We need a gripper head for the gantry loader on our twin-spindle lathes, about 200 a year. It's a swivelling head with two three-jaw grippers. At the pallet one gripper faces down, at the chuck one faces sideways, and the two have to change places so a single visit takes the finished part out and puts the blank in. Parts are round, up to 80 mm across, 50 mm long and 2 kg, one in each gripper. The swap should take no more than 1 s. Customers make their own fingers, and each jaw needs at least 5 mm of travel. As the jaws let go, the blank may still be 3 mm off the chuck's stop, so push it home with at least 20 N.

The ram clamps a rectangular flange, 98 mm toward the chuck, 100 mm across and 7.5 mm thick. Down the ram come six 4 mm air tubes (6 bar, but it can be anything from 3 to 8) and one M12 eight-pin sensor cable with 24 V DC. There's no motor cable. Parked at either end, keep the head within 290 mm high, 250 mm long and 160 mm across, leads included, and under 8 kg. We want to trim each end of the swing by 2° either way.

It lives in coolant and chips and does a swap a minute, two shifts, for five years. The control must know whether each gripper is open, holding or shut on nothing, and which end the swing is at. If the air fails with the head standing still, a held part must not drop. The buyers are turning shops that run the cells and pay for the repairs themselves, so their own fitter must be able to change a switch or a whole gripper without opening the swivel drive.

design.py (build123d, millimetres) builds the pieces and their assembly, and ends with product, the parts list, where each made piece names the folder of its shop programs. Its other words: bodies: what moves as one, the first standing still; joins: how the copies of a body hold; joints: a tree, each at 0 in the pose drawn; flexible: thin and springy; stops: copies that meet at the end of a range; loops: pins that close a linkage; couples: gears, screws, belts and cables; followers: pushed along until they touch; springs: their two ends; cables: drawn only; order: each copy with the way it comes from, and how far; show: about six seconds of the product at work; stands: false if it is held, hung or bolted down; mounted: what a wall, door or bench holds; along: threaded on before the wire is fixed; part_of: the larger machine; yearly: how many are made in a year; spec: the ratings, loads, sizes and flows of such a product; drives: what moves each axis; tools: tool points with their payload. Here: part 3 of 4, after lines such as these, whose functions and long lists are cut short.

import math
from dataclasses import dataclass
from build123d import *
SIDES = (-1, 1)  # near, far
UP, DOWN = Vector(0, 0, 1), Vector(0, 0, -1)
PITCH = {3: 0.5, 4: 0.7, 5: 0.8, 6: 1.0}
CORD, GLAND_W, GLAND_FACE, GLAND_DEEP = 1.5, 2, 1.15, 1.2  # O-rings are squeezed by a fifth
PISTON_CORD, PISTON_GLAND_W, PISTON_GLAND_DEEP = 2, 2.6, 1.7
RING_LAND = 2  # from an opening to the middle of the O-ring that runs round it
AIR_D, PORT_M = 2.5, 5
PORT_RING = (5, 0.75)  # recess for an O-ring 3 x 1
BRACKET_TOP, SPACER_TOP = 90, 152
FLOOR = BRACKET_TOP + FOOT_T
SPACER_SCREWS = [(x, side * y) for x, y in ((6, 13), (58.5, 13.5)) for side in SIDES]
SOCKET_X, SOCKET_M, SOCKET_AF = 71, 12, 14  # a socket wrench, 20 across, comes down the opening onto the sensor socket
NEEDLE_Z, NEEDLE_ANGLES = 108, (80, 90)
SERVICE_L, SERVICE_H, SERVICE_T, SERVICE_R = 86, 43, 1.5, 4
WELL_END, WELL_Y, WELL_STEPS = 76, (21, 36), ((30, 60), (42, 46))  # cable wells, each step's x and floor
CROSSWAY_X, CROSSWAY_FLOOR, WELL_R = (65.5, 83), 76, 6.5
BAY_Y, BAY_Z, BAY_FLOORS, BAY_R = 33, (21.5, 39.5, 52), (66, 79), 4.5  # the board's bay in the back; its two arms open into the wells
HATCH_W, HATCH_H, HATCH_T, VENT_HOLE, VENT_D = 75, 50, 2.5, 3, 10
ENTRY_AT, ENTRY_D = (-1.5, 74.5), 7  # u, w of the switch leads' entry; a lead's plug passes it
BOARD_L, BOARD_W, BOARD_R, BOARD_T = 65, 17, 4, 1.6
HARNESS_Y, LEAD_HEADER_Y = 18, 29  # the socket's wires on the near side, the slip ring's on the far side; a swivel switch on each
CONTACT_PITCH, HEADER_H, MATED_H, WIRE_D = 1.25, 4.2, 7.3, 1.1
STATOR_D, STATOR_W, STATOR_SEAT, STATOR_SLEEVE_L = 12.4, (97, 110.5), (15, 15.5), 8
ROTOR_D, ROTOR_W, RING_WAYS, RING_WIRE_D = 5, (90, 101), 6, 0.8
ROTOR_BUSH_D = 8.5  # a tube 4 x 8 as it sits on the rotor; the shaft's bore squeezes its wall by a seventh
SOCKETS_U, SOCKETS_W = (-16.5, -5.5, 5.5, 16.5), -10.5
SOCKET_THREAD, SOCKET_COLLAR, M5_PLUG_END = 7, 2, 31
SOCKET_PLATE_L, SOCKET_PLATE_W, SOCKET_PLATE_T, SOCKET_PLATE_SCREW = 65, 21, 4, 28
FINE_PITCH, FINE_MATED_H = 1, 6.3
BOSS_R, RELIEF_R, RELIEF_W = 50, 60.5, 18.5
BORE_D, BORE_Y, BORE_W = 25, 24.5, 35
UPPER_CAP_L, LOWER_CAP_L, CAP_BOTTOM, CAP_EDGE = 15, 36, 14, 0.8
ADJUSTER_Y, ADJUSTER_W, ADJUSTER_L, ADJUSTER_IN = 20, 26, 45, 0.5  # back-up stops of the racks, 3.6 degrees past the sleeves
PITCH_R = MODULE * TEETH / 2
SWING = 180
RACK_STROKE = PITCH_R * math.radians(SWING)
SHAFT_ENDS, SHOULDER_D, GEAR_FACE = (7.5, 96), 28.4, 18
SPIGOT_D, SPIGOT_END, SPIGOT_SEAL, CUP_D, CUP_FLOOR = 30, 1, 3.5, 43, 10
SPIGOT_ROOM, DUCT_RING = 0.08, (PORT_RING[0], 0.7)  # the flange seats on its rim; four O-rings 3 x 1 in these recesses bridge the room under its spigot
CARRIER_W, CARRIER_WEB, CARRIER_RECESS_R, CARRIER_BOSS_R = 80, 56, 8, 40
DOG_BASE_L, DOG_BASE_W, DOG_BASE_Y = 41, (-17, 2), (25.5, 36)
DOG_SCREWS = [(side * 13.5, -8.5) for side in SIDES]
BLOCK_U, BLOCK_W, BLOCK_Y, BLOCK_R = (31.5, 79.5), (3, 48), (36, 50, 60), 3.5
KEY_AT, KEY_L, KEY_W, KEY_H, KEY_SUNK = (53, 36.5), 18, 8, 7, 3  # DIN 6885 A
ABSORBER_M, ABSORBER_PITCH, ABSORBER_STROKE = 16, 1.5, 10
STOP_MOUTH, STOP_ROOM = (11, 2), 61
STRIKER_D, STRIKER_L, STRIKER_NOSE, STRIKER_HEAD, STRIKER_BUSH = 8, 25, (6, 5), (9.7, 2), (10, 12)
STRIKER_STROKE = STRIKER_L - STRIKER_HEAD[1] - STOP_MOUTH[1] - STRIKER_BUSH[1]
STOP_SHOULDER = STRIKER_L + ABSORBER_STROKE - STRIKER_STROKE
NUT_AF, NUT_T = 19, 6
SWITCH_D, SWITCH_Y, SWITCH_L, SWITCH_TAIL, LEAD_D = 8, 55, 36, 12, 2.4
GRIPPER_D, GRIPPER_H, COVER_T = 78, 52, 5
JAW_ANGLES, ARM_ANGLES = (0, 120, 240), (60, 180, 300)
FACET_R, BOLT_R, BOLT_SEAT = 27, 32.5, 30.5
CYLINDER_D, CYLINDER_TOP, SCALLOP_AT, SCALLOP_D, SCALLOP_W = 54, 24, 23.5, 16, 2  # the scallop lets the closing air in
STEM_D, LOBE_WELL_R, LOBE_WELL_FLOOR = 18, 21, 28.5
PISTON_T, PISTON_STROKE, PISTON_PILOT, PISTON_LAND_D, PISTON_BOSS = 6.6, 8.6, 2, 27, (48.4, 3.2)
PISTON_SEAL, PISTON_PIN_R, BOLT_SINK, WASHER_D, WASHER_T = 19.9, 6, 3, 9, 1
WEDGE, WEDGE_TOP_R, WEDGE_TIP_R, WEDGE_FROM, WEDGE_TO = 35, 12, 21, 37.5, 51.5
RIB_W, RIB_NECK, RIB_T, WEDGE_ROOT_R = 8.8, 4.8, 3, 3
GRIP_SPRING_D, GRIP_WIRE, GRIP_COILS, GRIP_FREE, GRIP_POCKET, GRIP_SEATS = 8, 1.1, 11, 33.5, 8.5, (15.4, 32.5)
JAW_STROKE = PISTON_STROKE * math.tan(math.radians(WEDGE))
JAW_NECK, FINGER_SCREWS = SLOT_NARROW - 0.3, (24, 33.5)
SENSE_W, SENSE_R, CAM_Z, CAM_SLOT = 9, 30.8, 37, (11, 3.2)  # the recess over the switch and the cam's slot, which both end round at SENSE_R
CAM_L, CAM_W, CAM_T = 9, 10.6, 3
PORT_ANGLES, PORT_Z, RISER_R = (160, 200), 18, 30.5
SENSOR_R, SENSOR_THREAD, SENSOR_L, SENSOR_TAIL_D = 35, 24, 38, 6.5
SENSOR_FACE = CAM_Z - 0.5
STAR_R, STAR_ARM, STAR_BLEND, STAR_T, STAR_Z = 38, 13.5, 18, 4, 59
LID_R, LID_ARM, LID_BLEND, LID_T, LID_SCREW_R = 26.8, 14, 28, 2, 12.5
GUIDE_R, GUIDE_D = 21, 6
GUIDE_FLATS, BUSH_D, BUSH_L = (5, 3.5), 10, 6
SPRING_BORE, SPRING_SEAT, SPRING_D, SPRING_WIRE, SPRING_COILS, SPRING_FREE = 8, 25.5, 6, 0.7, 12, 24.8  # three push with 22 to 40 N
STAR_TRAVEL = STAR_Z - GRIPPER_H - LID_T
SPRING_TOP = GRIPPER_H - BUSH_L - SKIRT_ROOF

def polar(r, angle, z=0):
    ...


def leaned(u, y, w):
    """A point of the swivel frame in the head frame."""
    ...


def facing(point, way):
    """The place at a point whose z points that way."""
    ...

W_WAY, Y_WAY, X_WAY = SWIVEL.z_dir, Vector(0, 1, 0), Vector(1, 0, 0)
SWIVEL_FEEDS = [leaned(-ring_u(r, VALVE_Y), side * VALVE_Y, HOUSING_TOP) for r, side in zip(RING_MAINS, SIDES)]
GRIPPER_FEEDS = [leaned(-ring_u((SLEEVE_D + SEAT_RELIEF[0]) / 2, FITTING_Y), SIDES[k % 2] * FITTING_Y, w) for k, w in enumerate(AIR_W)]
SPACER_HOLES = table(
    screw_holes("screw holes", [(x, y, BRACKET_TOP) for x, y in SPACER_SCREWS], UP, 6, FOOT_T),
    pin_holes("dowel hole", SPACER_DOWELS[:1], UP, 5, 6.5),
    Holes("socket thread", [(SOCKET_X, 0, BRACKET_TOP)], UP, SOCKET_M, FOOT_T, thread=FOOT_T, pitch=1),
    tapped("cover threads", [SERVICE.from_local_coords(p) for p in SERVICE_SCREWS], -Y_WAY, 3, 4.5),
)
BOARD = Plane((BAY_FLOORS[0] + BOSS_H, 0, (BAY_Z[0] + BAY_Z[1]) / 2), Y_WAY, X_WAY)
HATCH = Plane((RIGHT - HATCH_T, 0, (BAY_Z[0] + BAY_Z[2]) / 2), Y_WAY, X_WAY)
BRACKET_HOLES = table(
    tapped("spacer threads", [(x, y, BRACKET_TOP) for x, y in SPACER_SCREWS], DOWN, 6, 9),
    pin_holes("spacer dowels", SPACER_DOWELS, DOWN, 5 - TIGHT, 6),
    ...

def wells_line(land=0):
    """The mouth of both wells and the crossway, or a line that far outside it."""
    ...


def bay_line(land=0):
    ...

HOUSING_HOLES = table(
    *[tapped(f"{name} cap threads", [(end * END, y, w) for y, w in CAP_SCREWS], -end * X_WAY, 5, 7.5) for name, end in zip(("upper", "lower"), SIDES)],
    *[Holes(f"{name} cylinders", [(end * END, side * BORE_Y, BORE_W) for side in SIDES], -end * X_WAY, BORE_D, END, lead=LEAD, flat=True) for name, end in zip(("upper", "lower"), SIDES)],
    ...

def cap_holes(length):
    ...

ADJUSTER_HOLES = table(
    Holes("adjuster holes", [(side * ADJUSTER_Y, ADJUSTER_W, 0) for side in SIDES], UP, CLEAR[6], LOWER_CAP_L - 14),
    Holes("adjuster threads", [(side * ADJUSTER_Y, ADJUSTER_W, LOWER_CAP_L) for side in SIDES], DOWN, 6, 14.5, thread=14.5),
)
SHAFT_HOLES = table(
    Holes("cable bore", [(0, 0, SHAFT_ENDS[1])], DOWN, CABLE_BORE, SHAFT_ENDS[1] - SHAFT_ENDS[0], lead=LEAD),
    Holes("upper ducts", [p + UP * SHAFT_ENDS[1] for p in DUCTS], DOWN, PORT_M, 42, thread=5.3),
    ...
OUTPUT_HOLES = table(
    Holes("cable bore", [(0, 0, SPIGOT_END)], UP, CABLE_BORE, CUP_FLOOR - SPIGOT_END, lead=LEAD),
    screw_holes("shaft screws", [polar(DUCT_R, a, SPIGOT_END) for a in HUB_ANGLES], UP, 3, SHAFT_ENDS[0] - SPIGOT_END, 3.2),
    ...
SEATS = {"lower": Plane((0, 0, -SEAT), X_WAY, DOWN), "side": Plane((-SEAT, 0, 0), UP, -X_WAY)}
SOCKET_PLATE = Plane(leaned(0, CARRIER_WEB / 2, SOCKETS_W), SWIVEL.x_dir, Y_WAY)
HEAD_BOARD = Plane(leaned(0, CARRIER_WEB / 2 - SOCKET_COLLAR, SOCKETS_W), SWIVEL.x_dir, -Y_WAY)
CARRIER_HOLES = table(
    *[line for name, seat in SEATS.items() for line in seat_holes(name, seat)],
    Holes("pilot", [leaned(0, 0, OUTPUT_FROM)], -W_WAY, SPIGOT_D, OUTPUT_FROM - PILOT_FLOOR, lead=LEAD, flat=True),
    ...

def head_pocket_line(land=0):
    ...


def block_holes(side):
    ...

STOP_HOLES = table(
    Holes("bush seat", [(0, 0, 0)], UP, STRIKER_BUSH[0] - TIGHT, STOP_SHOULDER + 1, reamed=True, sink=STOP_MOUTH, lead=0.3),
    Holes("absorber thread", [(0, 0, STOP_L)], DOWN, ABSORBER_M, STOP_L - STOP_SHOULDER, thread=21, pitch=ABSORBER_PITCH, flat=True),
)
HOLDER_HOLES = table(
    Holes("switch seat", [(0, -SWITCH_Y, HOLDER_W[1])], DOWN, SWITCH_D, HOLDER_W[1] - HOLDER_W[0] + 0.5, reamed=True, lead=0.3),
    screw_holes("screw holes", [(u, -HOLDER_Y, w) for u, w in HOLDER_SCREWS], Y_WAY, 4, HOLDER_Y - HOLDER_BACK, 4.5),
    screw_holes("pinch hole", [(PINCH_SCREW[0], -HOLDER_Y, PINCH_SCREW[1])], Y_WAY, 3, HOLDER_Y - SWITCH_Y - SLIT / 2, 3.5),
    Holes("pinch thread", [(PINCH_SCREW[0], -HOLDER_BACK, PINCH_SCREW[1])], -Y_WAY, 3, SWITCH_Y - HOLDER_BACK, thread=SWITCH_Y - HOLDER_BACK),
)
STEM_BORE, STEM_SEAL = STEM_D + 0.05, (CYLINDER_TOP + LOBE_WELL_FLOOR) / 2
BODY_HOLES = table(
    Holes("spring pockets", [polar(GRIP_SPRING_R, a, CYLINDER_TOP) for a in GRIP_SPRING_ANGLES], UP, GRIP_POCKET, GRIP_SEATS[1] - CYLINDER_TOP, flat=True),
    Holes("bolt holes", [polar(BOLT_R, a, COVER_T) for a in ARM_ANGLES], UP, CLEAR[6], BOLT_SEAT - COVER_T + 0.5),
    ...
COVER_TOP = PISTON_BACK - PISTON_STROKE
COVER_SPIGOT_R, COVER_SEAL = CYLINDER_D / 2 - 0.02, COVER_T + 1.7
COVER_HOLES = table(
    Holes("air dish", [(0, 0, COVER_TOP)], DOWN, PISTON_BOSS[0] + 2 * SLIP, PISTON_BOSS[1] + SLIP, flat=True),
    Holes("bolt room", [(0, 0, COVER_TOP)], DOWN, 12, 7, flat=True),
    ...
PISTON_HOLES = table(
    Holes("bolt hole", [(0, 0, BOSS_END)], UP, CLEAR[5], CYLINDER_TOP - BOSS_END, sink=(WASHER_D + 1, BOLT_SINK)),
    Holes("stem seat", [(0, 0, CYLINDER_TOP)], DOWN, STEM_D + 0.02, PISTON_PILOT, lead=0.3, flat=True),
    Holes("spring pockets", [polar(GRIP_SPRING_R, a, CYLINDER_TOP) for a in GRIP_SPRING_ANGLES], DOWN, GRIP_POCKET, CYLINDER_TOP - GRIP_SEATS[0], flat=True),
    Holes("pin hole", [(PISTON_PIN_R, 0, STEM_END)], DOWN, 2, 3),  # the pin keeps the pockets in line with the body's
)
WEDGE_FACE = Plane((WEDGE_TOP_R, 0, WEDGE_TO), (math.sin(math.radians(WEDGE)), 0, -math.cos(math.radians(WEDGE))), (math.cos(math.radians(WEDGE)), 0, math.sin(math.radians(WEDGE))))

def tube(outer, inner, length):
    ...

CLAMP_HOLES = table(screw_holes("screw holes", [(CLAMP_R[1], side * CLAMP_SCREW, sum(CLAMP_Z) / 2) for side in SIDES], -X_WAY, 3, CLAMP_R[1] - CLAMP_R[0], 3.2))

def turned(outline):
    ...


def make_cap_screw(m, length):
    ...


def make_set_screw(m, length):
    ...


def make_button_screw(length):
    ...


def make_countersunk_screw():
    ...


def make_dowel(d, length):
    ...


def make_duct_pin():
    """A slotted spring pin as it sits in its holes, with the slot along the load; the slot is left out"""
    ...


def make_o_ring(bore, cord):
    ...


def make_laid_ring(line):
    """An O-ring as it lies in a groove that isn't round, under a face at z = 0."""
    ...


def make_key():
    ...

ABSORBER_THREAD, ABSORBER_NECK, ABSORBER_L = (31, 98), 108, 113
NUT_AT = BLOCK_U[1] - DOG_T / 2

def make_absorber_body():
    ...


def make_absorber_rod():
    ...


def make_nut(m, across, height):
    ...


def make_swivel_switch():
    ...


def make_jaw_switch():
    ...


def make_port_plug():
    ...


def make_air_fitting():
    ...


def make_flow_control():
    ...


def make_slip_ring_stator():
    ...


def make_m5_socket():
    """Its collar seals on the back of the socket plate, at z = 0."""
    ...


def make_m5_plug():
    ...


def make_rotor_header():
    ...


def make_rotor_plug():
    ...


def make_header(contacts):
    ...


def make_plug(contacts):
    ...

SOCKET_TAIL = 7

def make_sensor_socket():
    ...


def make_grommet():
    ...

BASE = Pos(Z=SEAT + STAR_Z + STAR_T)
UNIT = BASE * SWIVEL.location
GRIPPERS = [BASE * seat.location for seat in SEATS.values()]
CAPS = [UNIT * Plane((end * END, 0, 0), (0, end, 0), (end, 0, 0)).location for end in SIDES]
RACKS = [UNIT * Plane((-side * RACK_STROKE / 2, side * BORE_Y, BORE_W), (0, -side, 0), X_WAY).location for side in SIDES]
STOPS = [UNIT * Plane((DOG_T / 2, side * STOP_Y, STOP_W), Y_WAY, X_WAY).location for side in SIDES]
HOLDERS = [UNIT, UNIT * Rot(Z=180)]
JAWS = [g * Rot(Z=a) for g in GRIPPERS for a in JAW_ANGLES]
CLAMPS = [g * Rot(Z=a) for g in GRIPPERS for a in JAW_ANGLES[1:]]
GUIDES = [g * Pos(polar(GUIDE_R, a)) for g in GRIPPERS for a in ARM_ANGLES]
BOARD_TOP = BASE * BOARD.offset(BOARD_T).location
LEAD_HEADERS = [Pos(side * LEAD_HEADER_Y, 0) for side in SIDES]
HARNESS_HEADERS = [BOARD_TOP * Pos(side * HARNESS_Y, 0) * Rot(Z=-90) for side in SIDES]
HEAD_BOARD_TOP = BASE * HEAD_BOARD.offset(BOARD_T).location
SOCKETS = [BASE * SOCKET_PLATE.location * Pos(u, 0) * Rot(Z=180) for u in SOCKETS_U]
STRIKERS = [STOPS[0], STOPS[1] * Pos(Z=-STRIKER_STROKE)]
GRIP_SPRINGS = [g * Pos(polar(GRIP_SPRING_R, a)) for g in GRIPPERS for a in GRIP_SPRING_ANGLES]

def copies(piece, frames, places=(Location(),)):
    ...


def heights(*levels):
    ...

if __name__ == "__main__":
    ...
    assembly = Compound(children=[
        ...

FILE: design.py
        *copies(port_ring := make_o_ring(3, 1), [BASE], CARRIER_HOLES["ducts"].places((DUCT_RING[1] - SPIGOT_ROOM) / 2)),  # Port O-ring
        *copies(port_ring, [BASE], [p for name in SEATS for p in CARRIER_HOLES[f"{name} air holes"].places(PORT_RING[1] / 2)]),  # Port O-ring
        *copies(port_ring, GRIPPERS, COVER_HOLES["riser holes"].places(PORT_RING[1] / 2)),  # Port O-ring
        *copies(make_o_ring(51, CORD), GRIPPERS, heights(COVER_SEAL)),  # Cover O-ring
        *copies(make_o_ring(50, PISTON_CORD), GRIPPERS, heights(PISTON_SEAL)),  # Piston seal
        *copies(make_o_ring(STEM_D, CORD), GRIPPERS, heights(STEM_SEAL)),  # Stem seal
        *copies(tube(WASHER_D, 5.7, WASHER_T), GRIPPERS, PISTON_HOLES["bolt hole"].places()),  # Seal washer
        *copies(tube(BUSH_D, GUIDE_D, BUSH_L), GUIDES, heights(GRIPPER_H - BUSH_L)),  # Guide bush
        UNIT * Pos(Z=SPIGOT_SEAL) * make_o_ring(27, CORD),  # Spigot O-ring-1
        BASE * Pos(Z=BRACKET_TOP) * make_laid_ring(wells_line(RING_LAND)),  # Spacer O-ring-1
        BASE * HATCH.location * make_laid_ring(bay_line(RING_LAND)),  # Hatch O-ring-1
        BASE * SOCKET_PLATE.location * make_laid_ring(head_pocket_line(RING_LAND)),  # Plate O-ring-1
        BASE * HATCH.location * turned([(0, 0), (0, -0.3), (VENT_D / 2, -0.3), (VENT_D / 2, 0)]),  # Hatch vent-1
        UNIT * make_slip_ring_stator(),  # Slip ring stator-1
        UNIT * Pos(Z=ROTOR_W[0]) * make_dowel(ROTOR_D, ROTOR_W[1] - ROTOR_W[0]),  # Slip ring rotor-1
        UNIT * Pos(Z=STATOR_W[0]) * tube(STATOR_SEAT[0] + 0.3, STATOR_D - 0.2, STATOR_SLEEVE_L),  # Stator sleeve-1
        UNIT * Pos(Z=ROTOR_W[0]) * tube(ROTOR_BUSH_D, ROTOR_D - 0.1, SHAFT_ENDS[1] - ROTOR_W[0]),  # Rotor bush-1
        *copies(tube(STRIKER_BUSH[0], STRIKER_D, STRIKER_BUSH[1]), STOPS, heights(STOP_MOUTH[1])),  # Striker bush
        *copies(make_absorber_body(), STOPS),  # Absorber body
        *copies(make_absorber_rod(), STRIKERS, heights(STRIKER_L)),  # Absorber rod
        *copies(make_nut(ABSORBER_M, NUT_AF, NUT_T), STOPS, heights(NUT_AT)),  # Lock nut
        *copies(make_set_screw(6, ADJUSTER_L), CAPS[1:], ADJUSTER_HOLES["adjuster threads"].places(LOWER_CAP_L + ADJUSTER_IN - ADJUSTER_L)),  # End adjuster
        *copies(make_nut(6, 10, 5), CAPS[1:], ADJUSTER_HOLES["adjuster threads"].places()),  # Seal nut
        *copies(make_key(), [UNIT], [Plane((KEY_AT[0], side * (BLOCK_Y[1] - KEY_SUNK), KEY_AT[1]), X_WAY, side * Y_WAY).location for side in SIDES]),  # Block key
        *copies(make_swivel_switch(), HOLDERS, [Pos(0, -SWITCH_Y, RELIEF_W)]),  # Swivel switch
        *copies(make_jaw_switch(), GRIPPERS, [facing(polar(SENSOR_R, a, SENSOR_FACE), DOWN) for a in JAW_ANGLES[1:]]),  # Jaw switch
        BASE * Pos(SOCKET_X, 0, FLOOR) * make_sensor_socket(),  # Sensor socket-1
        *copies(make_header(3), [BOARD_TOP], LEAD_HEADERS),  # Lead header
        *copies(make_plug(3), [BOARD_TOP], LEAD_HEADERS),  # Lead plug
        HARNESS_HEADERS[0] * make_header(8),  # Socket header-1
        HARNESS_HEADERS[0] * make_plug(8),  # Socket plug-1
        HARNESS_HEADERS[1] * make_header(RING_WAYS),  # Stator header-1
        HARNESS_HEADERS[1] * make_plug(RING_WAYS),  # Stator plug-1
        HEAD_BOARD_TOP * make_rotor_header(),  # Rotor header-1
        HEAD_BOARD_TOP * make_rotor_plug(),  # Rotor plug-1
        *copies(make_m5_socket(), SOCKETS),  # M5 socket
        *copies(make_m5_plug(), SOCKETS),  # M5 plug
        *copies(make_nut(SOCKET_THREAD, 9, 2), SOCKETS, heights(SOCKET_PLATE_T)),  # Socket nut
        *copies(make_grommet(), [BASE], [BRACKET_HOLES[f"{name} lead entry"].places()[0] for name in ("near", "far")]),  # Grommet
        *copies(make_flow_control(), [BASE], [Pos(p.X, p.Y, BRACKET_TOP) * Rot(Z=a) for p, a in zip(SWIVEL_FEEDS, NEEDLE_ANGLES)]),  # Flow control
        *copies(make_air_fitting(), [BASE], [Pos(p.X, p.Y, BRACKET_TOP) for p in GRIPPER_FEEDS]),  # Air fitting
        *copies(make_port_plug(), GRIPPERS, [BODY_HOLES[f"side port {k}"].places()[0] for k in (1, 2)]),  # Port plug
        *copies(make_set_screw(5, 4), [UNIT], SHAFT_HOLES["upper ducts"].places()),  # Duct plug
        *copies(make_set_screw(5, 4), [BASE], [BRACKET_HOLES[f"{name} side port"].places(0.6)[0] for name in ("near", "far")]),  # Duct plug
        *copies(make_set_screw(3, 3), GRIPPERS, [COVER_HOLES[f"gallery {k}"].places(0.4)[0] for k in (1, 2)]),  # Gallery plug
        *copies(make_dowel(5, 12), [BASE], BRACKET_HOLES["spacer dowels"].places(6)),  # Spacer dowel
        *copies(dowel := make_dowel(4, 10), [UNIT], HOUSING_HOLES["dowel holes"].places(5)),  # Dowel
        *copies(dowel, [BASE], CARRIER_HOLES["flange dowel"].places(5) + CARRIER_HOLES["lower gripper dowels"].places(6.5) + CARRIER_HOLES["side gripper dowels"].places(6.5)),  # Dowel
        *copies(spring_pin := tube(2, 1.2, 6), [BASE], BRACKET_HOLES["distributor pin"].places(3.5)),  # Sleeve pin
        *copies(spring_pin, GRIPPERS, PISTON_HOLES["pin hole"].places(3)),  # Piston pin
        *copies(make_duct_pin(), [UNIT], OUTPUT_HOLES["air holes"].places()),  # Duct pin
        *copies(make_set_screw(4, 4), CLAMPS, [Pos(FINGER_SCREWS[1], 0, CAM_Z + CAM_T + 4)]),  # Cam screw
        *copies(make_cap_screw(6, 16), [BASE], [Pos(x, y, FLOOR) for x, y in SPACER_SCREWS]),  # Spacer screw
        *copies(make_cap_screw(5, 40), [UNIT], HOUSING_HOLES["mounting holes"].places()),  # Housing screw
        *copies(make_cap_screw(5, 16), CAPS[:1], cap_holes(UPPER_CAP_L)["screw holes"].places()),  # Upper cap screw
        *copies(make_cap_screw(5, 35), CAPS[1:], cap_holes(LOWER_CAP_L)["screw holes"].places()),  # Lower cap screw
        *copies(make_cap_screw(5, 12), [UNIT], [p for side in SIDES for p in block_holes(side)["screw holes"].places()]),  # Block screw
        *copies(make_cap_screw(4, 16), HOLDERS, HOLDER_HOLES["screw holes"].places()),  # Holder screw
        *copies(make_cap_screw(3, 10), HOLDERS, HOLDER_HOLES["pinch hole"].places()),  # Pinch screw
        *copies(make_cap_screw(3, 8), [UNIT], OUTPUT_HOLES["shaft screws"].places()),  # Shaft screw
        *copies(make_cap_screw(5, 45), [BASE], CARRIER_HOLES["flange screws"].places()),  # Carrier screw
        *copies(make_cap_screw(6, 20), [UNIT], [facing((u, -DOG_BASE_Y[1], w), -Y_WAY) for u, w in DOG_SCREWS]),  # Dog screw
        *copies(make_cap_screw(6, 40), GRIPPERS, [Pos(polar(BOLT_R, a, BOLT_SEAT)) for a in ARM_ANGLES]),  # Gripper bolt
        *copies(make_cap_screw(3, 8), GRIPPERS, COVER_HOLES["screw holes"].places()),  # Cover screw
        *copies(make_cap_screw(5, 12), GRIPPERS, PISTON_HOLES["bolt hole"].places(BOLT_SINK - WASHER_T)),  # Piston bolt
        *copies(make_cap_screw(3, 8), CLAMPS, CLAMP_HOLES["screw holes"].places()),  # Clamp screw
        *copies(make_button_screw(6), GRIPPERS, BODY_HOLES["lid threads"].places(-LID_T)),  # Front cover screw
        *copies(make_button_screw(6), [BASE], BRACKET_HOLES["board threads"].places(-BOARD_T)),  # Board screw
        *copies(make_button_screw(8), [BASE], BRACKET_HOLES["hatch threads"].places(-HATCH_T)),  # Hatch screw
        *copies(make_button_screw(6), [BASE], SPACER_HOLES["cover threads"].places(-SERVICE_T)),  # Service screw
        *copies(make_button_screw(10), [BASE], CARRIER_HOLES["plate threads"].places(-SOCKET_PLATE_T)),  # Plate screw
        *copies(make_countersunk_screw(), GUIDES, heights(STAR_Z + STAR_T)),  # Star screw
    ])


def named(piece, *numbers):
    return [f"{piece}-{n}" for n in numbers]


def share(piece, g, each=1):
    """The copies of a piece in the first (0) or the second (1) of two like units: grippers, racks, caps or stops."""
    return named(piece, *range(g * each + 1, (g + 1) * each + 1))


def spot(frame, *point):
    return list((frame * Pos(*point)).position)


def way(frame, *direction):
    return list((frame * Pos(*direction)).position - frame.position)


def put(names, frame, direction, travel, **more):
    return {"put": [names] if isinstance(names, str) else names, "from": way(frame, *direction), "travel": travel, **more}


def made(name, material, finish, tapped_for=None):
    piece = {"folder": name.lower().replace(" ", "_"), "material": material, "finish": finish}
    if h := tapped_for:
        piece["threads"] = [{"male": False, "d": h.d, "pitch": h.pitch, "from": list(p), "to": list(p + h.way * h.thread)} for p in h.spots]
    return {name: piece}


def thread(d, pitch, z0, z1, male=True):
    return [{"male": male, "d": d, "pitch": pitch, "from": [0, 0, z0], "to": [0, 0, z1]}]


def nitrile(size):
    return {"bought": f"ORING {size}", "material": "rubber NBR"}


def laid_ring(size, grams):
    return {"bought": f"O-ring {size}, nitrile, laid in a shaped groove", "material": "rubber NBR", "finish": "black rubber", "grams": grams}


def bolt(size):
    return {"bought": size, "finish": STEEL}


ALUMINIUM, SHEET, ALLOY_STEEL, CASE_STEEL = "aluminium 6061-T6", "aluminium 5052-H32", "alloy steel 42CrMo4", "case-hardening steel 16MnCr5"
GREY, STEEL = "#949494 anodised aluminium", "#949494 steel"
ABSORBER = "hydraulic shock absorber M16x1.5, stroke 10 mm, 20 J, adjustable, with return spring, without button"
SWITCH = "inductive proximity switch M8x1, flush, 24 V DC, PNP, 1.5 mm, IP67, 3-wire lead"
CONNECTOR = "JST GH connector, {0} ways, top-entry header BM0{0}B-GHS-TBT with latching plug GHR-0{0}V-S, 50 V 1 A"
FINE_CONNECTOR = "JST SH connector, 6 ways, top-entry header BM06B-SRSS-TB with plug SHR-06V-S, 50 V 1 A"
M5_CONNECTOR = "M5 sensor connector, 3 poles, keyed, IP67, 60 V 1 A: rear-mounted socket with sealing ring and board pins, and moulded plug"
SLIP_RING = "capsule slip ring 12.4 x 13.5, 6 ways of 1 A, gold contacts, with wires"
BEARING = "sealed deep groove ball bearing 6805-2RS, 25 x 37 x 7, greased for life"
NAMES = list(SEATS)
ALONG, BACK_WAY, ACROSS, FAR_WAY = (0, 0, 1), (0, 0, -1), (1, 0, 0), (0, 1, 0)

def gripper_steps(g):
    frame, one = GRIPPERS[g], lambda piece, each=1: share(piece, g, each)
    jaws, open_wide = one("Master jaw", 3), 12
    return {"group": f"{NAMES[g]} gripper", "steps": [
        {"put": one("Gripper body")},
        put(one("Stem seal"), frame, BACK_WAY, 30),
        *[put(jaw, frame, polar(1, a), 35) for jaw, a in zip(jaws, JAW_ANGLES)],
        # The jaws are hooked on the plunger's ribs, and run in along their guides as it sinks
        put(one("Wedge plunger"), frame, ALONG, 40, aside={jaw: way(frame, *polar(open_wide, a)) for jaw, a in zip(jaws, JAW_ANGLES)}),
        put(one("Grip spring", 6), frame, BACK_WAY, 30),
        {"group": f"{NAMES[g]} piston", "steps": [{"put": one("Gripper piston")}, put(one("Piston seal"), frame, BACK_WAY, 10), put(one("Piston pin"), frame, ALONG, 8)]},
        put(f"@{NAMES[g]} piston", frame, BACK_WAY, 25),  # a hand press holds it against the springs until its bolt is in
        put(one("Seal washer"), frame, BACK_WAY, 20),
        put(one("Piston bolt"), frame, BACK_WAY, 30),
        {"group": f"{NAMES[g]} cover", "steps": [
            {"put": one("Rear cover")},
            *[put(plug, frame, -COVER_HOLES[f"gallery {k + 1}"].way, 10) for k, plug in enumerate(one("Gallery plug", 2))],
            put(one("Cover O-ring") + named("Port O-ring", 9 + 2 * g, 10 + 2 * g), frame, ALONG, 10),
        ]},
        put(f"@{NAMES[g]} cover", frame, BACK_WAY, 15),
        put(one("Cover screw", 3), frame, BACK_WAY, 15),
        *[put(plug, frame, polar(1, a), 10) for plug, a in zip(one("Port plug", 2), PORT_ANGLES)],
        put(one("Star spring", 3), frame, ALONG, 30),
        put(one("Guide pin", 3), frame, ALONG, 25),
        put(one("Guide bush", 3), frame, ALONG, 20),
        put(one("Front cover"), frame, ALONG, 15),
        put(one("Front cover screw", 3), frame, ALONG, 12),
        *[step for k, a in enumerate(JAW_ANGLES[1:]) for step in (
            put(one("Switch cam", 2)[k], frame, polar(1, a), 18),
            put(one("Cam screw", 2)[k], frame, ALONG, 15),
            put(one("Jaw switch", 2)[k], frame, polar(1, a), 15),
            put(one("Switch clamp", 2)[k], frame, polar(1, a), 15),
            put(one("Clamp screw", 4)[2 * k:2 * k + 2], frame, polar(1, a), 15),
        )],
    ]}


def stop_steps(k):
    block, out = ("Near stop block-1", "Far stop block-1")[k], (0, SIDES[k], 0)
    return [
        {"group": f"stop {k + 1}", "steps": [
            {"put": [block]},
            put([f"Absorber body-{k + 1}", f"Absorber rod-{k + 1}"], UNIT, ACROSS, 90),
            {"group": f"sleeve {k + 1}", "steps": [{"put": [f"Stop sleeve-{k + 1}"]}, put(f"Striker bush-{k + 1}", UNIT, (-1, 0, 0), 18), put(f"Striker-{k + 1}", UNIT, ACROSS, 65)]},
            put(f"@sleeve {k + 1}", UNIT, (-1, 0, 0), 70),
            put(f"Lock nut-{k + 1}", UNIT, ACROSS, 50),
        ]},
        put(f"Block key-{k + 1}", UNIT, out, 10),
        put(f"@stop {k + 1}", UNIT, out, 30),
        put(share("Block screw", k, 4), UNIT, out, 20),
        put(f"Holder shim-{k + 1}", UNIT, out, 15),
        put(f"Switch holder-{k + 1}", UNIT, out, 15),
        put(share("Holder screw", k, 2), UNIT, out, 22),
        put(f"Swivel switch-{k + 1}", UNIT, ALONG, 30),
        put(f"Pinch screw-{k + 1}", UNIT, out, 15),
    ]


BEND = 3.2  # diameters
LEAD_BEND = BEND * LEAD_D
PLUGS_X, PLUGS_Z = BOARD.origin.X + BOARD_T + MATED_H, BOARD.origin.Z
ARM_Z, DROP_X = WELL_STEPS[1][1], WELL_END - WELL_R  # where cables leave the wells, and where wires drop down them


def routed(body, d, finish, *corners):
    """A cable that runs straight from corner to corner of the head frame, and rounds each."""
    corners = [Vector(c) for c in corners]
    runs = [(b - a).normalized() for a, b in zip(corners, corners[1:])]
    points = [(corners[0], runs[0])]
    for corner, before, after in zip(corners[1:], runs, runs[1:]):
        back = BEND * d * math.tan(math.radians(before.get_angle(after)) / 2)
        points += [(corner - before * back, before), (corner + after * back, after)]
    return {"d": d, "finish": finish, "through": [[body, spot(BASE, *p), list(heading)] for p, heading in [*points, (corners[-1], runs[-1])]]}


def jaw_lead(g, angle):
    """From a jaw switch through the carrier's leg to its plug on the far side; a near one goes through the cross hole."""
    seat = SEATS[NAMES[g]]
    tail = seat.from_local_coords(polar(SENSOR_R, angle, SENSOR_FACE - SENSOR_L))
    near, plug_y = tail.Y < 0, CARRIER_WEB / 2 + M5_PLUG_END
    turn = tail - seat.z_dir * (21 if near else 18.2)
    plug, loop = leaned((1 - 2 * g) * SOCKETS_U[2 if near else 3], plug_y, SOCKETS_W), LEAD_BEND + 0.5
    return routed("head", LEAD_D, "black rubber", tail, turn, (turn.X, plug_y + loop, turn.Z), plug + Y_WAY * loop, plug)


def swivel_lead(side):
    """From a swivel switch through its grommet and a well to the junction board."""
    entry, outer, crest = leaned(ENTRY_AT[0], 0, ENTRY_AT[1]), side * (BAY_Y - 1.6), PLUGS_X + LEAD_BEND + 0.2
    return routed(
        "frame", LEAD_D, "black rubber", leaned(0, side * SWITCH_Y, RELIEF_W + SWITCH_L + SWITCH_TAIL), entry + Y_WAY * side * SWITCH_Y, entry + Y_WAY * side * (WELL_Y[1] - 10),
        (BAY_FLOORS[0], outer, ARM_Z + 3), (crest, outer, ARM_Z), (crest, side * LEAD_HEADER_Y, PLUGS_Z), (PLUGS_X, side * LEAD_HEADER_Y, PLUGS_Z),
    )


def down_a_well(side, k, count, x, z):
    """The corners of one of count wires, from the crossway to its contact on the junction board."""
    lane, contact, crest = side * (WELL_Y[0] + 1 + k * WIRE_D), side * (HARNESS_Y + (k - (count - 1) / 2) * CONTACT_PITCH), BAY_FLOORS[1] + 3
    return [(x, lane, z), (x, lane, ARM_Z), (crest, lane, ARM_Z), (crest, contact, PLUGS_Z), (PLUGS_X, contact, PLUGS_Z)]


def socket_wire(k):
    """All eight go down the near well, so the socket comes out with its plug."""
    x, y, z = DROP_X + k // 2 * WIRE_D, (k % 2 - 0.5) * -WIRE_D, BRACKET_TOP - 5 + k % 2 * WIRE_D
    return routed("frame", WIRE_D, "grey plastic", (x, y, FLOOR - SOCKET_TAIL), (x, y, z), *down_a_well(-1, k, 8, x, z))


def stator_wire(k):
    u = (k - (RING_WAYS - 1) / 2) * WIRE_D
    turn = leaned(u, 0, STATOR_W[1] + 3)
    well = down_a_well(1, k, RING_WAYS, DROP_X, turn.Z)
    return routed("frame", RING_WIRE_D, "grey plastic", leaned(u, 0, STATOR_W[1]), turn, (turn.X, well[0][1], turn.Z), *well)


def rotor_wire(k):
    """Down the hollow shaft, with which it turns, to the head board."""
    row = k - (RING_WAYS - 1) / 2
    y, w = row * RING_WIRE_D, SOCKETS_W + row * FINE_PITCH
    return routed("head", RING_WIRE_D, "grey plastic", leaned(0, y, ROTOR_W[0]), leaned(0, y, w), leaned(0, HEAD_BOARD.origin.Y - BOARD_T - FINE_MATED_H, w))


# At 6 bar: two racks of 25 on a pitch radius of 15 give 8.8 N m, and a piston of 54 on a stem of 18 pulls with 1220 N, before friction.
BAR, MOST_BAR, EFFICIENCY = 6, 8, 0.7
SWIVEL_TORQUE, SWAP_SECONDS = round(2 * math.pi * BORE_D**2 / 4 * BAR / 10 * PITCH_R / 1000 * EFFICIENCY, 1), 0.65
PISTON_FORCE = round(math.pi * (CYLINDER_D**2 - STEM_D**2) / 4 * BAR / 10 * 0.9)
PAYLOAD, TOOL_Z = 2, STAR_Z + STAR_T + 20
BOTH = range(len(GRIPPERS))
CLOSING, OPENING = polar(CYLINDER_D / 2 - 1, PORT_ANGLES[0], CYLINDER_TOP - SCALLOP_W / 2 + 0.5), polar(STEM_D, 90, COVER_TOP - 0.3)
GRIPPER_ROOMS = [spot(GRIPPERS[g], *room) for g, room in ((0, OPENING), (1, CLOSING), (1, OPENING), (0, CLOSING))]

product = {
    "name": "Swivel head with two three-jaw grippers",
    "yearly": 200,
    "part_of": "gantry loader of a twin-spindle lathe",
    "stands": False,
    "mounted": ["Spacer-1"],  # the ram clamps the spacer's top flange; the head works behind the lathe's guards
    "pieces": {
        **made("Spacer", ALUMINIUM, "#8d8380 anodised aluminium"),
        **made("Bracket", ALUMINIUM, GREY),
        **made("Rating plate", SHEET, "#141414 anodised aluminium"),
        **made("Swivel housing", ALUMINIUM, GREY),
        **made("Upper cap", ALUMINIUM, GREY),
        **made("Lower cap", ALUMINIUM, GREY, ADJUSTER_HOLES["adjuster threads"]),
        **made("Rack piston", ALLOY_STEEL, "steel"),
        **made("Pinion shaft", CASE_STEEL, "nickel"),
        **made("Distributor sleeve", ALUMINIUM, "aluminium"),
        **made("Output flange", "steel C45", "#c4c4c4 steel"),
        **made("Carrier", ALUMINIUM, GREY),
        **made("Stop dog", ALLOY_STEEL, STEEL),
        **made("Near stop block", ALUMINIUM, GREY, block_holes(-1)["absorber thread"]),
        **made("Far stop block", ALUMINIUM, GREY, block_holes(1)["absorber thread"]),
        **made("Stop sleeve", ALLOY_STEEL, STEEL, STOP_HOLES["absorber thread"]),
        **made("Switch holder", ALUMINIUM, GREY),
        **made("Gripper body", ALUMINIUM, GREY),
        **made("Rear cover", ALUMINIUM, GREY),
        **made("Gripper piston", ALUMINIUM, "aluminium"),
        **made("Wedge plunger", CASE_STEEL, "steel"),
        **made("Master jaw", CASE_STEEL, STEEL),
        **made("Front cover", "stainless steel 304", STEEL),
        **made("Pusher star", "stainless steel 304", STEEL),
        **made("Guide pin", "stainless steel 303", "stainless steel"),
        **made("Star spring", "stainless steel 304", "stainless steel"),
        **made("Switch clamp", ALUMINIUM, GREY),
        **made("Junction board", "FR4", "green plastic"),
        **made("Junction hatch", SHEET, GREY),
        **made("Service cover", SHEET, "#8d8380 anodised aluminium"),
        **made("Socket plate", SHEET, GREY),
        **made("Head board", "FR4", "green plastic"),
        **made("Striker", "stainless steel 420", "stainless steel"),
        **made("Holder shim", SHEET, GREY),
        **made("Grip spring", "spring steel", "blackened spring steel"),
        **made("Switch cam", "mild steel S235", "zinc steel"),
        "Bearing inner ring": {"bought": BEARING, "material": "bearing steel 100Cr6", "finish": "steel", "grams": 9},
        "Bearing outer ring": {"bought": BEARING, "material": "bearing steel 100Cr6", "finish": "steel", "grams": 13},
        "Preload washer": {"bought": "wave washer for bearing preload, 36.6 x 30.5 x 0.4, 3 high when free, 150 N at 1.3", "material": "spring steel", "finish": "blackened spring steel", "grams": 1, "flexible": True},
        "Output seal": {"bought": "rotary shaft lip seal G 30 x 37 x 4, nitrile", "material": "rubber NBR", "finish": "black rubber", "grams": 3.3},
        "Shaft circlip": {"bought": "shaft circlip DIN 471 25 x 1.2, groove 23.9 x 1.3", "material": "spring steel", "finish": "blackened spring steel", "grams": 1.8, "flexible": True},
        "Wear band": {"bought": "split piston guide ring 25 x 22 x 4, filled PTFE", "material": "PTFE", "finish": "brown plastic", "grams": 1, "flexible": True},
        "Rack seal": nitrile("21x2"),
        "Cap O-ring": nitrile("32x1.5"),
        "Inner face O-ring": nitrile("42x1.5"),
        "Middle face O-ring": nitrile("56x1.5"),
        "Outer face O-ring": nitrile("70x1.5"),
        "Rotary seal": {"bought": "rotary X-ring 25.12 x 1.78, nitrile 80 Shore A, PTFE coated", "material": "rubber NBR", "finish": "black rubber", "grams": 0.25},
        "Sleeve O-ring": nitrile("29x1.5"),
        "Duct O-ring": nitrile("5x1"),
        "Port O-ring": nitrile("3x1"),
        "Cover O-ring": nitrile("51x1.5"),
        "Piston seal": nitrile("50x2"),
        "Stem seal": nitrile("18x1.5"),
        "Spigot O-ring": nitrile("27x1.5"),
        "Spacer O-ring": laid_ring("97 x 1.5", 0.7),
        "Hatch O-ring": laid_ring("61 x 1.5", 0.4),
        "Plate O-ring": laid_ring("35 x 1.5", 0.25),
        "Hatch vent": {"bought": "self-adhesive vent, 10 across, IP67, membrane on a polyester backing", "material": "PET", "finish": "white plastic", "grams": 0.03},
        "Seal washer": {"bought": "bonded seal M5, 5.7 x 9 x 1, nitrile", "material": "steel", "finish": "zinc steel", "grams": 0.4},
        "Guide bush": {"bought": "sintered bronze bush 6 x 10 x 6", "material": "sintered bronze", "finish": "bronze", "grams": 2},
        "Striker bush": {"bought": "wrapped plain bush ISO 3547 8 x 10 x 12, bronze backed, PTFE lined", "material": "bronze", "finish": "bronze", "grams": 2.6},
        "Slip ring stator": {"bought": SLIP_RING, "material": "PA6-GF30", "finish": "black plastic", "grams": 5},
        "Slip ring rotor": {"bought": SLIP_RING, "material": "PA6-GF30", "finish": "black plastic", "grams": 2},
        "Stator sleeve": {"bought": "silicone tube 12 x 15, 8 long", "material": "silicone", "finish": "white rubber", "grams": 0.6},
        "Rotor bush": {"bought": "silicone tube 4 x 8, 6 long", "material": "silicone", "finish": "white rubber", "grams": 0.26},
        "Absorber body": {"bought": ABSORBER, "material": "steel", "finish": STEEL, "grams": 90, "threads": thread(ABSORBER_M, ABSORBER_PITCH, *ABSORBER_THREAD)},
        "Absorber rod": {"bought": ABSORBER, "material": "steel", "finish": "chrome", "grams": 4},
        "Lock nut": {"bought": "absorber lock nut M16x1.5, 19 across flats, 6 thick", "material": "steel", "finish": "zinc steel", "grams": 5.5, "threads": thread(ABSORBER_M, ABSORBER_PITCH, 0, NUT_T, False)},
        "End adjuster": {"bought": "socket set screw DIN 913 M6 x 45", "material": "steel", "finish": "zinc steel", "grams": 8, "threads": thread(6, PITCH[6], 0, -ADJUSTER_L)},
        "Seal nut": {"bought": "sealing lock nut M6 with polyamide ring", "material": "steel", "finish": "zinc steel", "grams": 2.3, "threads": thread(6, PITCH[6], 0, 5, False)},
        "Block key": {"bought": "parallel key DIN6885 A 8 x 7 x 18, steel C45", "material": "steel", "finish": "steel", "grams": 7},
        "Swivel switch": {"bought": f"{SWITCH}, 36 long", "material": "brass", "finish": "#505050 steel", "grams": 10},
        "Jaw switch": {"bought": f"{SWITCH}, 38 long", "material": "brass", "finish": STEEL, "grams": 9},
        "Sensor socket": {"bought": "panel connector M12, 8 pins, A-coded, IP67, 30 V 2 A, M12x1 thread with sealing ring, 14 across flats, with wires", "material": "brass", "finish": "nickel", "grams": 14, "threads": thread(SOCKET_M, 1, 0, -6.5)},
        "Lead header": {"bought": CONNECTOR.format(3), "material": "PA6", "finish": "#d8cfb4 plastic", "grams": 0.15},
        "Lead plug": {"bought": CONNECTOR.format(3), "material": "PA6", "finish": "white plastic", "grams": 0.1},
        "Socket header": {"bought": CONNECTOR.format(8), "material": "PA6", "finish": "#d8cfb4 plastic", "grams": 0.3},
        "Socket plug": {"bought": CONNECTOR.format(8), "material": "PA6", "finish": "white plastic", "grams": 0.25},
        "Stator header": {"bought": CONNECTOR.format(RING_WAYS), "material": "PA6", "finish": "#d8cfb4 plastic", "grams": 0.25},
        "Stator plug": {"bought": CONNECTOR.format(RING_WAYS), "material": "PA6", "finish": "white plastic", "grams": 0.2},
        "Rotor header": {"bought": FINE_CONNECTOR, "material": "PA6", "finish": "#d8cfb4 plastic", "grams": 0.12},
        "Rotor plug": {"bought": FINE_CONNECTOR, "material": "PA6", "finish": "white plastic", "grams": 0.08},
        "M5 socket": {"bought": M5_CONNECTOR, "material": "brass", "finish": "nickel", "grams": 2.5, "threads": thread(SOCKET_THREAD, 0.5, 0, 9)},
        "M5 plug": {"bought": M5_CONNECTOR, "material": "PA6", "finish": "black plastic", "grams": 2},
        "Socket nut": {"bought": "panel nut M7x0.5, 9 across flats, 2 thick", "material": "brass", "finish": "nickel", "grams": 0.6, "threads": thread(SOCKET_THREAD, 0.5, 0, 2, False)},
        "Grommet": {"bought": "slit sealing grommet for a 7 hole and a 2.4 lead, IP65", "material": "rubber NBR", "finish": "black rubber", "grams": 0.2},
        "Flow control": {"bought": "one-way flow control valve M5, 4 mm tube, straight, 10 bar", "material": "brass", "finish": "nickel", "grams": 11, "threads": thread(PORT_M, PITCH[PORT_M], 0, -4)},
        "Air fitting": {"bought": "push-in pneumatic fitting M5, 4 mm tube, round with inner hexagon, 10 bar", "material": "brass", "finish": "nickel", "grams": 4, "threads": thread(PORT_M, PITCH[PORT_M], 0, -4)},
        "Port plug": {"bought": "hexagon screw plug M5 with sealing ring", "material": "brass", "finish": STEEL, "grams": 2.3, "threads": thread(PORT_M, PITCH[PORT_M], 0, -4)},
        "Duct plug": {"bought": "ISO4026 M5x4", "finish": "blackened steel"},
        "Gallery plug": {"bought": "ISO4026 M3x3", "finish": "blackened steel"},
        "Spacer dowel": {"bought": "ISO2338 5x12"},
        "Dowel": {"bought": "ISO2338 4x10"},
        **{pin: {"bought": "slotted spring pin ISO 8752 2 x 6", "material": "spring steel", "finish": "blackened spring steel", "grams": 0.1} for pin in ("Sleeve pin", "Piston pin")},  # 2.4 across until it is driven in
        "Duct pin": {"bought": "slotted spring pin ISO 8752 4.5 x 8, heavy duty, 15.36 kN", "material": "spring steel", "finish": "zinc steel", "grams": 0.65},
        "Cam screw": {"bought": "ISO4026 M4x4", "finish": "blackened steel"},
        "Spacer screw": bolt("ISO4762 M6x16"),
        "Housing screw": bolt("ISO4762 M5x40"),
        "Upper cap screw": {"bought": "ISO4762 M5x16", "finish": "blackened steel"},
        "Lower cap screw": {"bought": "ISO4762 M5x35", "finish": "blackened steel"},
        "Block screw": bolt("ISO4762 M5x12"),
        "Holder screw": bolt("ISO4762 M4x16"),
        "Pinch screw": {"bought": "ISO4762 M3x10", "finish": "blackened steel"},
        "Shaft screw": bolt("ISO4762 M3x8"),  # class 12.9
        "Carrier screw": bolt("ISO4762 M5x45"),
        "Dog screw": bolt("ISO4762 M6x20"),
        "Gripper bolt": bolt("ISO4762 M6x40"),
        "Cover screw": bolt("ISO4762 M3x8"),
        "Piston bolt": bolt("ISO4762 M5x12"),
        "Clamp screw": {"bought": "ISO4762 M3x8", "finish": "blackened steel"},
        "Front cover screw": {"bought": "ISO7380 M3x6", "finish": "blackened steel"},
        "Board screw": bolt("ISO7380 M3x6"),
        "Hatch screw": bolt("ISO7380 M3x8"),
        "Service screw": bolt("ISO7380 M3x6"),
        "Plate screw": bolt("ISO7380 M3x10"),
        "Star screw": {"bought": "ISO10642 M3x10", "finish": "blackened steel"},
    },
    "bodies": {
        "frame": ["Spacer-1", "Bracket-1", "Swivel housing-1"],
        "head": [
            "Pinion shaft-1", "Output flange-1", "Carrier-1", "Stop dog-1", "Shaft circlip-1", "Spigot O-ring-1",
            "Slip ring rotor-1", "Rotor bush-1", "Rotor plug-1", "Rotor header-1", "Head board-1", "Socket plate-1", "Plate O-ring-1",
            *[copy for piece, count in {
                "Bearing inner ring": 2, "Duct O-ring": 4, "Duct pin": 4, "Port O-ring": 12, "Duct plug": 4, "Shaft screw": 4, "Carrier screw": 4, "Dog screw": 2,
                "Gripper body": 2, "Rear cover": 2, "Front cover": 2, "Cover O-ring": 2, "Stem seal": 2, "Guide bush": 6, "Star spring": 6, "Switch clamp": 4, "Jaw switch": 4,
                "Port plug": 4, "Gallery plug": 4, "Gripper bolt": 6, "Cover screw": 6, "Clamp screw": 8, "Front cover screw": 6,
                "Grip spring": 12, "M5 socket": 4, "M5 plug": 4, "Socket nut": 4, "Plate screw": 2,
            }.items() for copy in named(piece, *range(1, count + 1))],
            *named("Dowel", *range(3, 8)),
        ],
        **{f"{name} rack": [f"Rack piston-{k + 1}", *share("Rack seal", k, 2), *share("Wear band", k, 2)] for k, name in enumerate(("near", "far"))},
        "near rod": ["Absorber rod-1"],
        "far rod": ["Absorber rod-2"],
        "near striker": ["Striker-1"],
        "far striker": ["Striker-2"],
        **{f"{NAMES[g]} piston": [f"{piece}-{g + 1}" for piece in ("Gripper piston", "Wedge plunger", "Piston seal", "Piston bolt", "Seal washer", "Piston pin")] for g in BOTH},
        **{f"{NAMES[g]} jaw {k + 1}": [jaw, *[share(piece, g, 2)[k - 1] for piece in ("Switch cam", "Cam screw") if k]] for g in BOTH for k, jaw in enumerate(share("Master jaw", g, 3))},
        **{f"{NAMES[g]} star": [f"Pusher star-{g + 1}", *share("Guide pin", g, 3), *share("Star screw", g, 3)] for g in BOTH},
    },
    # Every screw is set with medium thread locker
    "joins": [
        ["Rating plate-1", "Bracket-1", "glue"],
        ["Hatch vent-1", "Junction hatch-1", "glue"],
        *[[header, "Junction board-1", "solder"] for header in ["Socket header-1", "Stator header-1", *named("Lead header", 1, 2)]],
        *[[part, "Head board-1", "solder"] for part in ["Rotor header-1", *named("M5 socket", 1, 2, 3, 4)]],
        *[[soft, held, "press"] for soft, both in (("Stator sleeve-1", ("Bracket-1", "Slip ring stator-1")), ("Rotor bush-1", ("Pinion shaft-1", "Slip ring rotor-1"))) for held in both],
        *[[f"{inner}-{n}", f"{outer}-{n}", "press"] for inner, outer in (("Striker bush", "Stop sleeve"), ("Piston pin", "Gripper piston")) for n in (1, 2)],
        *[[f"Duct plug-{n}", "Pinion shaft-1" if n < 5 else "Bracket-1", "glue"] for n in range(1, 7)],  # screwed in with thread sealant
        *[[plug, f"Rear cover-{g + 1}", "glue"] for g in BOTH for plug in share("Gallery plug", g, 2)],  # likewise screwed in and sealed
        *[[ring, "Pinion shaft-1", "press"] for ring in named("Bearing inner ring", 1, 2)],
        *[[pin, held, "press"] for pin in named("Duct pin", 1, 2, 3, 4) for held in ("Output flange-1", "Pinion shaft-1")],
        *[[pin, "Swivel housing-1", "press"] for pin in ["Bearing outer ring-2", "Output seal-1", *named("Dowel", 1, 2)]],
        *[[pin, "Carrier-1", "press"] for pin in named("Dowel", *range(3, 8))],
        *[[pin, "Bracket-1", "press"] for pin in ["Sleeve pin-1", *named("Spacer dowel", 1, 2), *named("Grommet", 1, 2)]],
        *[[bush, f"Gripper body-{g + 1}", "press"] for g in BOTH for bush in share("Guide bush", g, 3)],
        *[[f"Swivel switch-{n}", f"Switch holder-{n}", "clamp"] for n in (1, 2)],
        *[[f"Jaw switch-{n}", f"Switch clamp-{n}", "clamp"] for n in range(1, 5)],
    ],
    "joints": [
        # The stop sleeves set each end of the half turn by 3 degrees either way
        {"name": "swivel", "type": "hinge", "on": "frame", "moves": "head", "at": spot(UNIT, 0, 0, BORE_W), "axis": way(UNIT, *BACK_WAY), "range": [0, SWING]},
        {"name": "near rack", "type": "slide", "on": "frame", "moves": "near rack", "at": spot(RACKS[0]), "axis": way(UNIT, -1, 0, 0), "range": [0, RACK_STROKE]},
        {"name": "far rack", "type": "slide", "on": "frame", "moves": "far rack", "at": spot(RACKS[1]), "axis": way(UNIT, *ACROSS), "range": [0, RACK_STROKE]},
        *[{"name": f"{name} {joint}", "type": "slide", "on": "frame", "moves": f"{name} {body}", "at": spot(stop, 0, 0, z), "axis": way(UNIT, *ACROSS), "range": sorted([0, side * STRIKER_STROKE])}
          for name, side, stop in zip(("near", "far"), SIDES, STOPS) for joint, body, z in (("striker", "striker", STRIKER_BUSH[1]), ("absorber", "rod", STOP_SHOULDER))],
        *[{"name": f"{NAMES[g]} grip", "type": "slide", "on": "head", "moves": f"{NAMES[g]} piston", "at": spot(GRIPPERS[g], 0, 0, PISTON_SEAL), "axis": way(GRIPPERS[g], *BACK_WAY), "range": [0, PISTON_STROKE]} for g in BOTH],
        *[{"name": f"{NAMES[g]} jaw {k + 1}", "type": "slide", "on": "head", "moves": f"{NAMES[g]} jaw {k + 1}", "at": spot(JAWS[3 * g + k], BOLT_R, 0, WEDGE_FROM), "axis": way(JAWS[3 * g + k], -1, 0, 0), "range": [0, JAW_STROKE]} for g in BOTH for k in range(3)],
        *[{"name": f"{NAMES[g]} star", "type": "slide", "on": "head", "moves": f"{NAMES[g]} star", "at": spot(GRIPPERS[g], 0, 0, GRIPPER_H), "axis": way(GRIPPERS[g], *BACK_WAY), "range": [0, STAR_TRAVEL]} for g in BOTH],
    ],
    "couples": [{"follows": f"{name} rack", "drive": "swivel", "ratio": RACK_STROKE / SWING, "between": [f"Rack piston-{k + 1}", "Pinion shaft-1"]} for k, name in enumerate(("near", "far"))],
    # Each is a T-rib of the plunger that slides in the jaw's sloping T-slot
    "loops": [
        {"between": [f"{NAMES[g]} jaw {k + 1}", f"{NAMES[g]} piston"], "type": "slot", "at": spot(JAWS[3 * g + k] * WEDGE_FACE.location, 12, 0, -RIB_T / 2), "axis": way(JAWS[3 * g + k], 0, 1, 0), "along": way(JAWS[3 * g + k], *WEDGE_FACE.x_dir)}
        for g in BOTH for k in range(3)
    ],
    # The absorber's return spring pushes its rod out, and the rod pushes the striker
    "followers": [follower for k, name in enumerate(("near", "far")) for follower in (
        {"joint": f"{name} striker", "between": [f"Striker-{k + 1}", "Stop dog-1"], "toward": -1},
        {"joint": f"{name} absorber", "between": [f"Absorber rod-{k + 1}", f"Striker-{k + 1}"], "toward": -1},
    )],
    "stops": [
        {"joint": "swivel", "at": 0, "between": ["Stop dog-1", "Stop sleeve-1"]},
        {"joint": "swivel", "at": SWING, "between": ["Stop dog-1", "Stop sleeve-2"]},
        {"joint": "near striker", "at": -STRIKER_STROKE, "between": ["Striker-1", "Striker bush-1"]},
        {"joint": "far striker", "at": 0, "between": ["Striker-2", "Striker bush-2"]},
        *[stop for g in BOTH for stop in (
            {"joint": f"{NAMES[g]} grip", "at": 0, "between": [f"Gripper piston-{g + 1}", f"Gripper body-{g + 1}"]},
            {"joint": f"{NAMES[g]} grip", "at": PISTON_STROKE, "between": [f"Gripper piston-{g + 1}", f"Rear cover-{g + 1}"]},
            {"joint": f"{NAMES[g]} star", "at": 0, "between": [f"Guide pin-{3 * g + 1}", f"Guide bush-{3 * g + 1}"]},
            {"joint": f"{NAMES[g]} star", "at": STAR_TRAVEL, "between": [f"Pusher star-{g + 1}", f"Front cover-{g + 1}"]},
        )],
    ],
    "springs": [
        *[{"copy": f"Star spring-{n + 1}", "from": ["head", spot(guide, 0, 0, SPRING_SEAT)], "to": [f"{NAMES[n // 3]} star", spot(guide, 0, 0, SPRING_TOP)]} for n, guide in enumerate(GUIDES)],
        *[{"copy": f"Grip spring-{n + 1}", "from": ["head", spot(pocket, 0, 0, GRIP_SEATS[1])], "to": [f"{NAMES[n // 6]} piston", spot(pocket, 0, 0, GRIP_SEATS[0])]} for n, pocket in enumerate(GRIP_SPRINGS)],
    ],
    "drives": [
        # Both rack pistons push, and the rating is that of the pair
        {"joint": "swivel", "by": ["Swivel housing-1", "Rack piston-1"], "rated": SWIVEL_TORQUE, "peak": round(SWIVEL_TORQUE * MOST_BAR / BAR, 1), "speed": SWING / SWAP_SECONDS},
        *[{"joint": f"{NAMES[g]} grip", "by": [f"Gripper body-{g + 1}", f"Gripper piston-{g + 1}"], "rated": PISTON_FORCE, "peak": round(PISTON_FORCE * MOST_BAR / BAR), "speed": 70} for g in BOTH],
    ],
    # The user screws fingers to the master jaws. They grip with about 1100 N in all at 6 bar, against the star's 40 N and twice the part's weight, 79 N:
    # bored to grip at mid-stroke, where the springs add 300 N, smooth, oily fingers (friction 0.1) hold at 3 bar, and serrated ones (0.25) hold the part at rest on the springs alone
    "tools": [{"on": f"Gripper body-{g + 1}", "at": spot(GRIPPERS[g], 0, 0, TOOL_Z), "payload_kg": PAYLOAD} for g in BOTH],
    # Air, 6 bar (3 to 8), from three valves on the gantry; the stop button shuts their supply, and check valves there hold the air.
    #   Swivel: Flow control-1 and -2, the bracket, a ring main each, two diagonal chambers each.
    #   Grippers: Air fitting-1 to -4, the distributor, the shaft's four ducts, the carrier, the rear covers.
    # 24 V DC from the lathe's control at the sensor socket, pins 1 and 8; the junction board's 0.3 A fuse feeds all six switches, 15 mA each.
    #   Pins 2 and 7 take the swivel switches' signals; they come as the absorber starts to brake, and the control waits 0.3 s for the stop.
    #   Pins 3 to 6 take the jaw switches' signals: M5 plugs, the head board, the slip ring's six ways (1 A each), the junction board. No lead twists.
    #   Both boards are varnished, and lie in one room that O-rings, grommets and the lip seal shut; it breathes through the hatch's membrane.
    "cables": [
        *[jaw_lead(g, angle) for g in BOTH for angle in JAW_ANGLES[1:]],
        *[swivel_lead(side) for side in SIDES],
        *[socket_wire(k) for k in range(8)],
        *[wire(k) for wire in (stator_wire, rotor_wire) for k in range(RING_WAYS)],
    ],
    "order": [
        {"put": ["Bracket-1"]},
        put(["Sleeve pin-1", "Stator sleeve-1"], UNIT, BACK_WAY, 55),
        {"group": "distributor", "steps": [{"put": ["Distributor sleeve-1"]}, *[put([f"Rotary seal-{n}", f"Sleeve O-ring-{n}"], UNIT, ALONG, 40) for n in range(1, 6)]]},
        put("@distributor", UNIT, BACK_WAY, 50),
        *[put([f"Duct plug-{k + 5}", f"Grommet-{k + 1}"], BASE, (0, side, 0), 12) for k, side in enumerate(SIDES)],
        put("Rating plate-1", BASE, (0, -1, 0), 10),
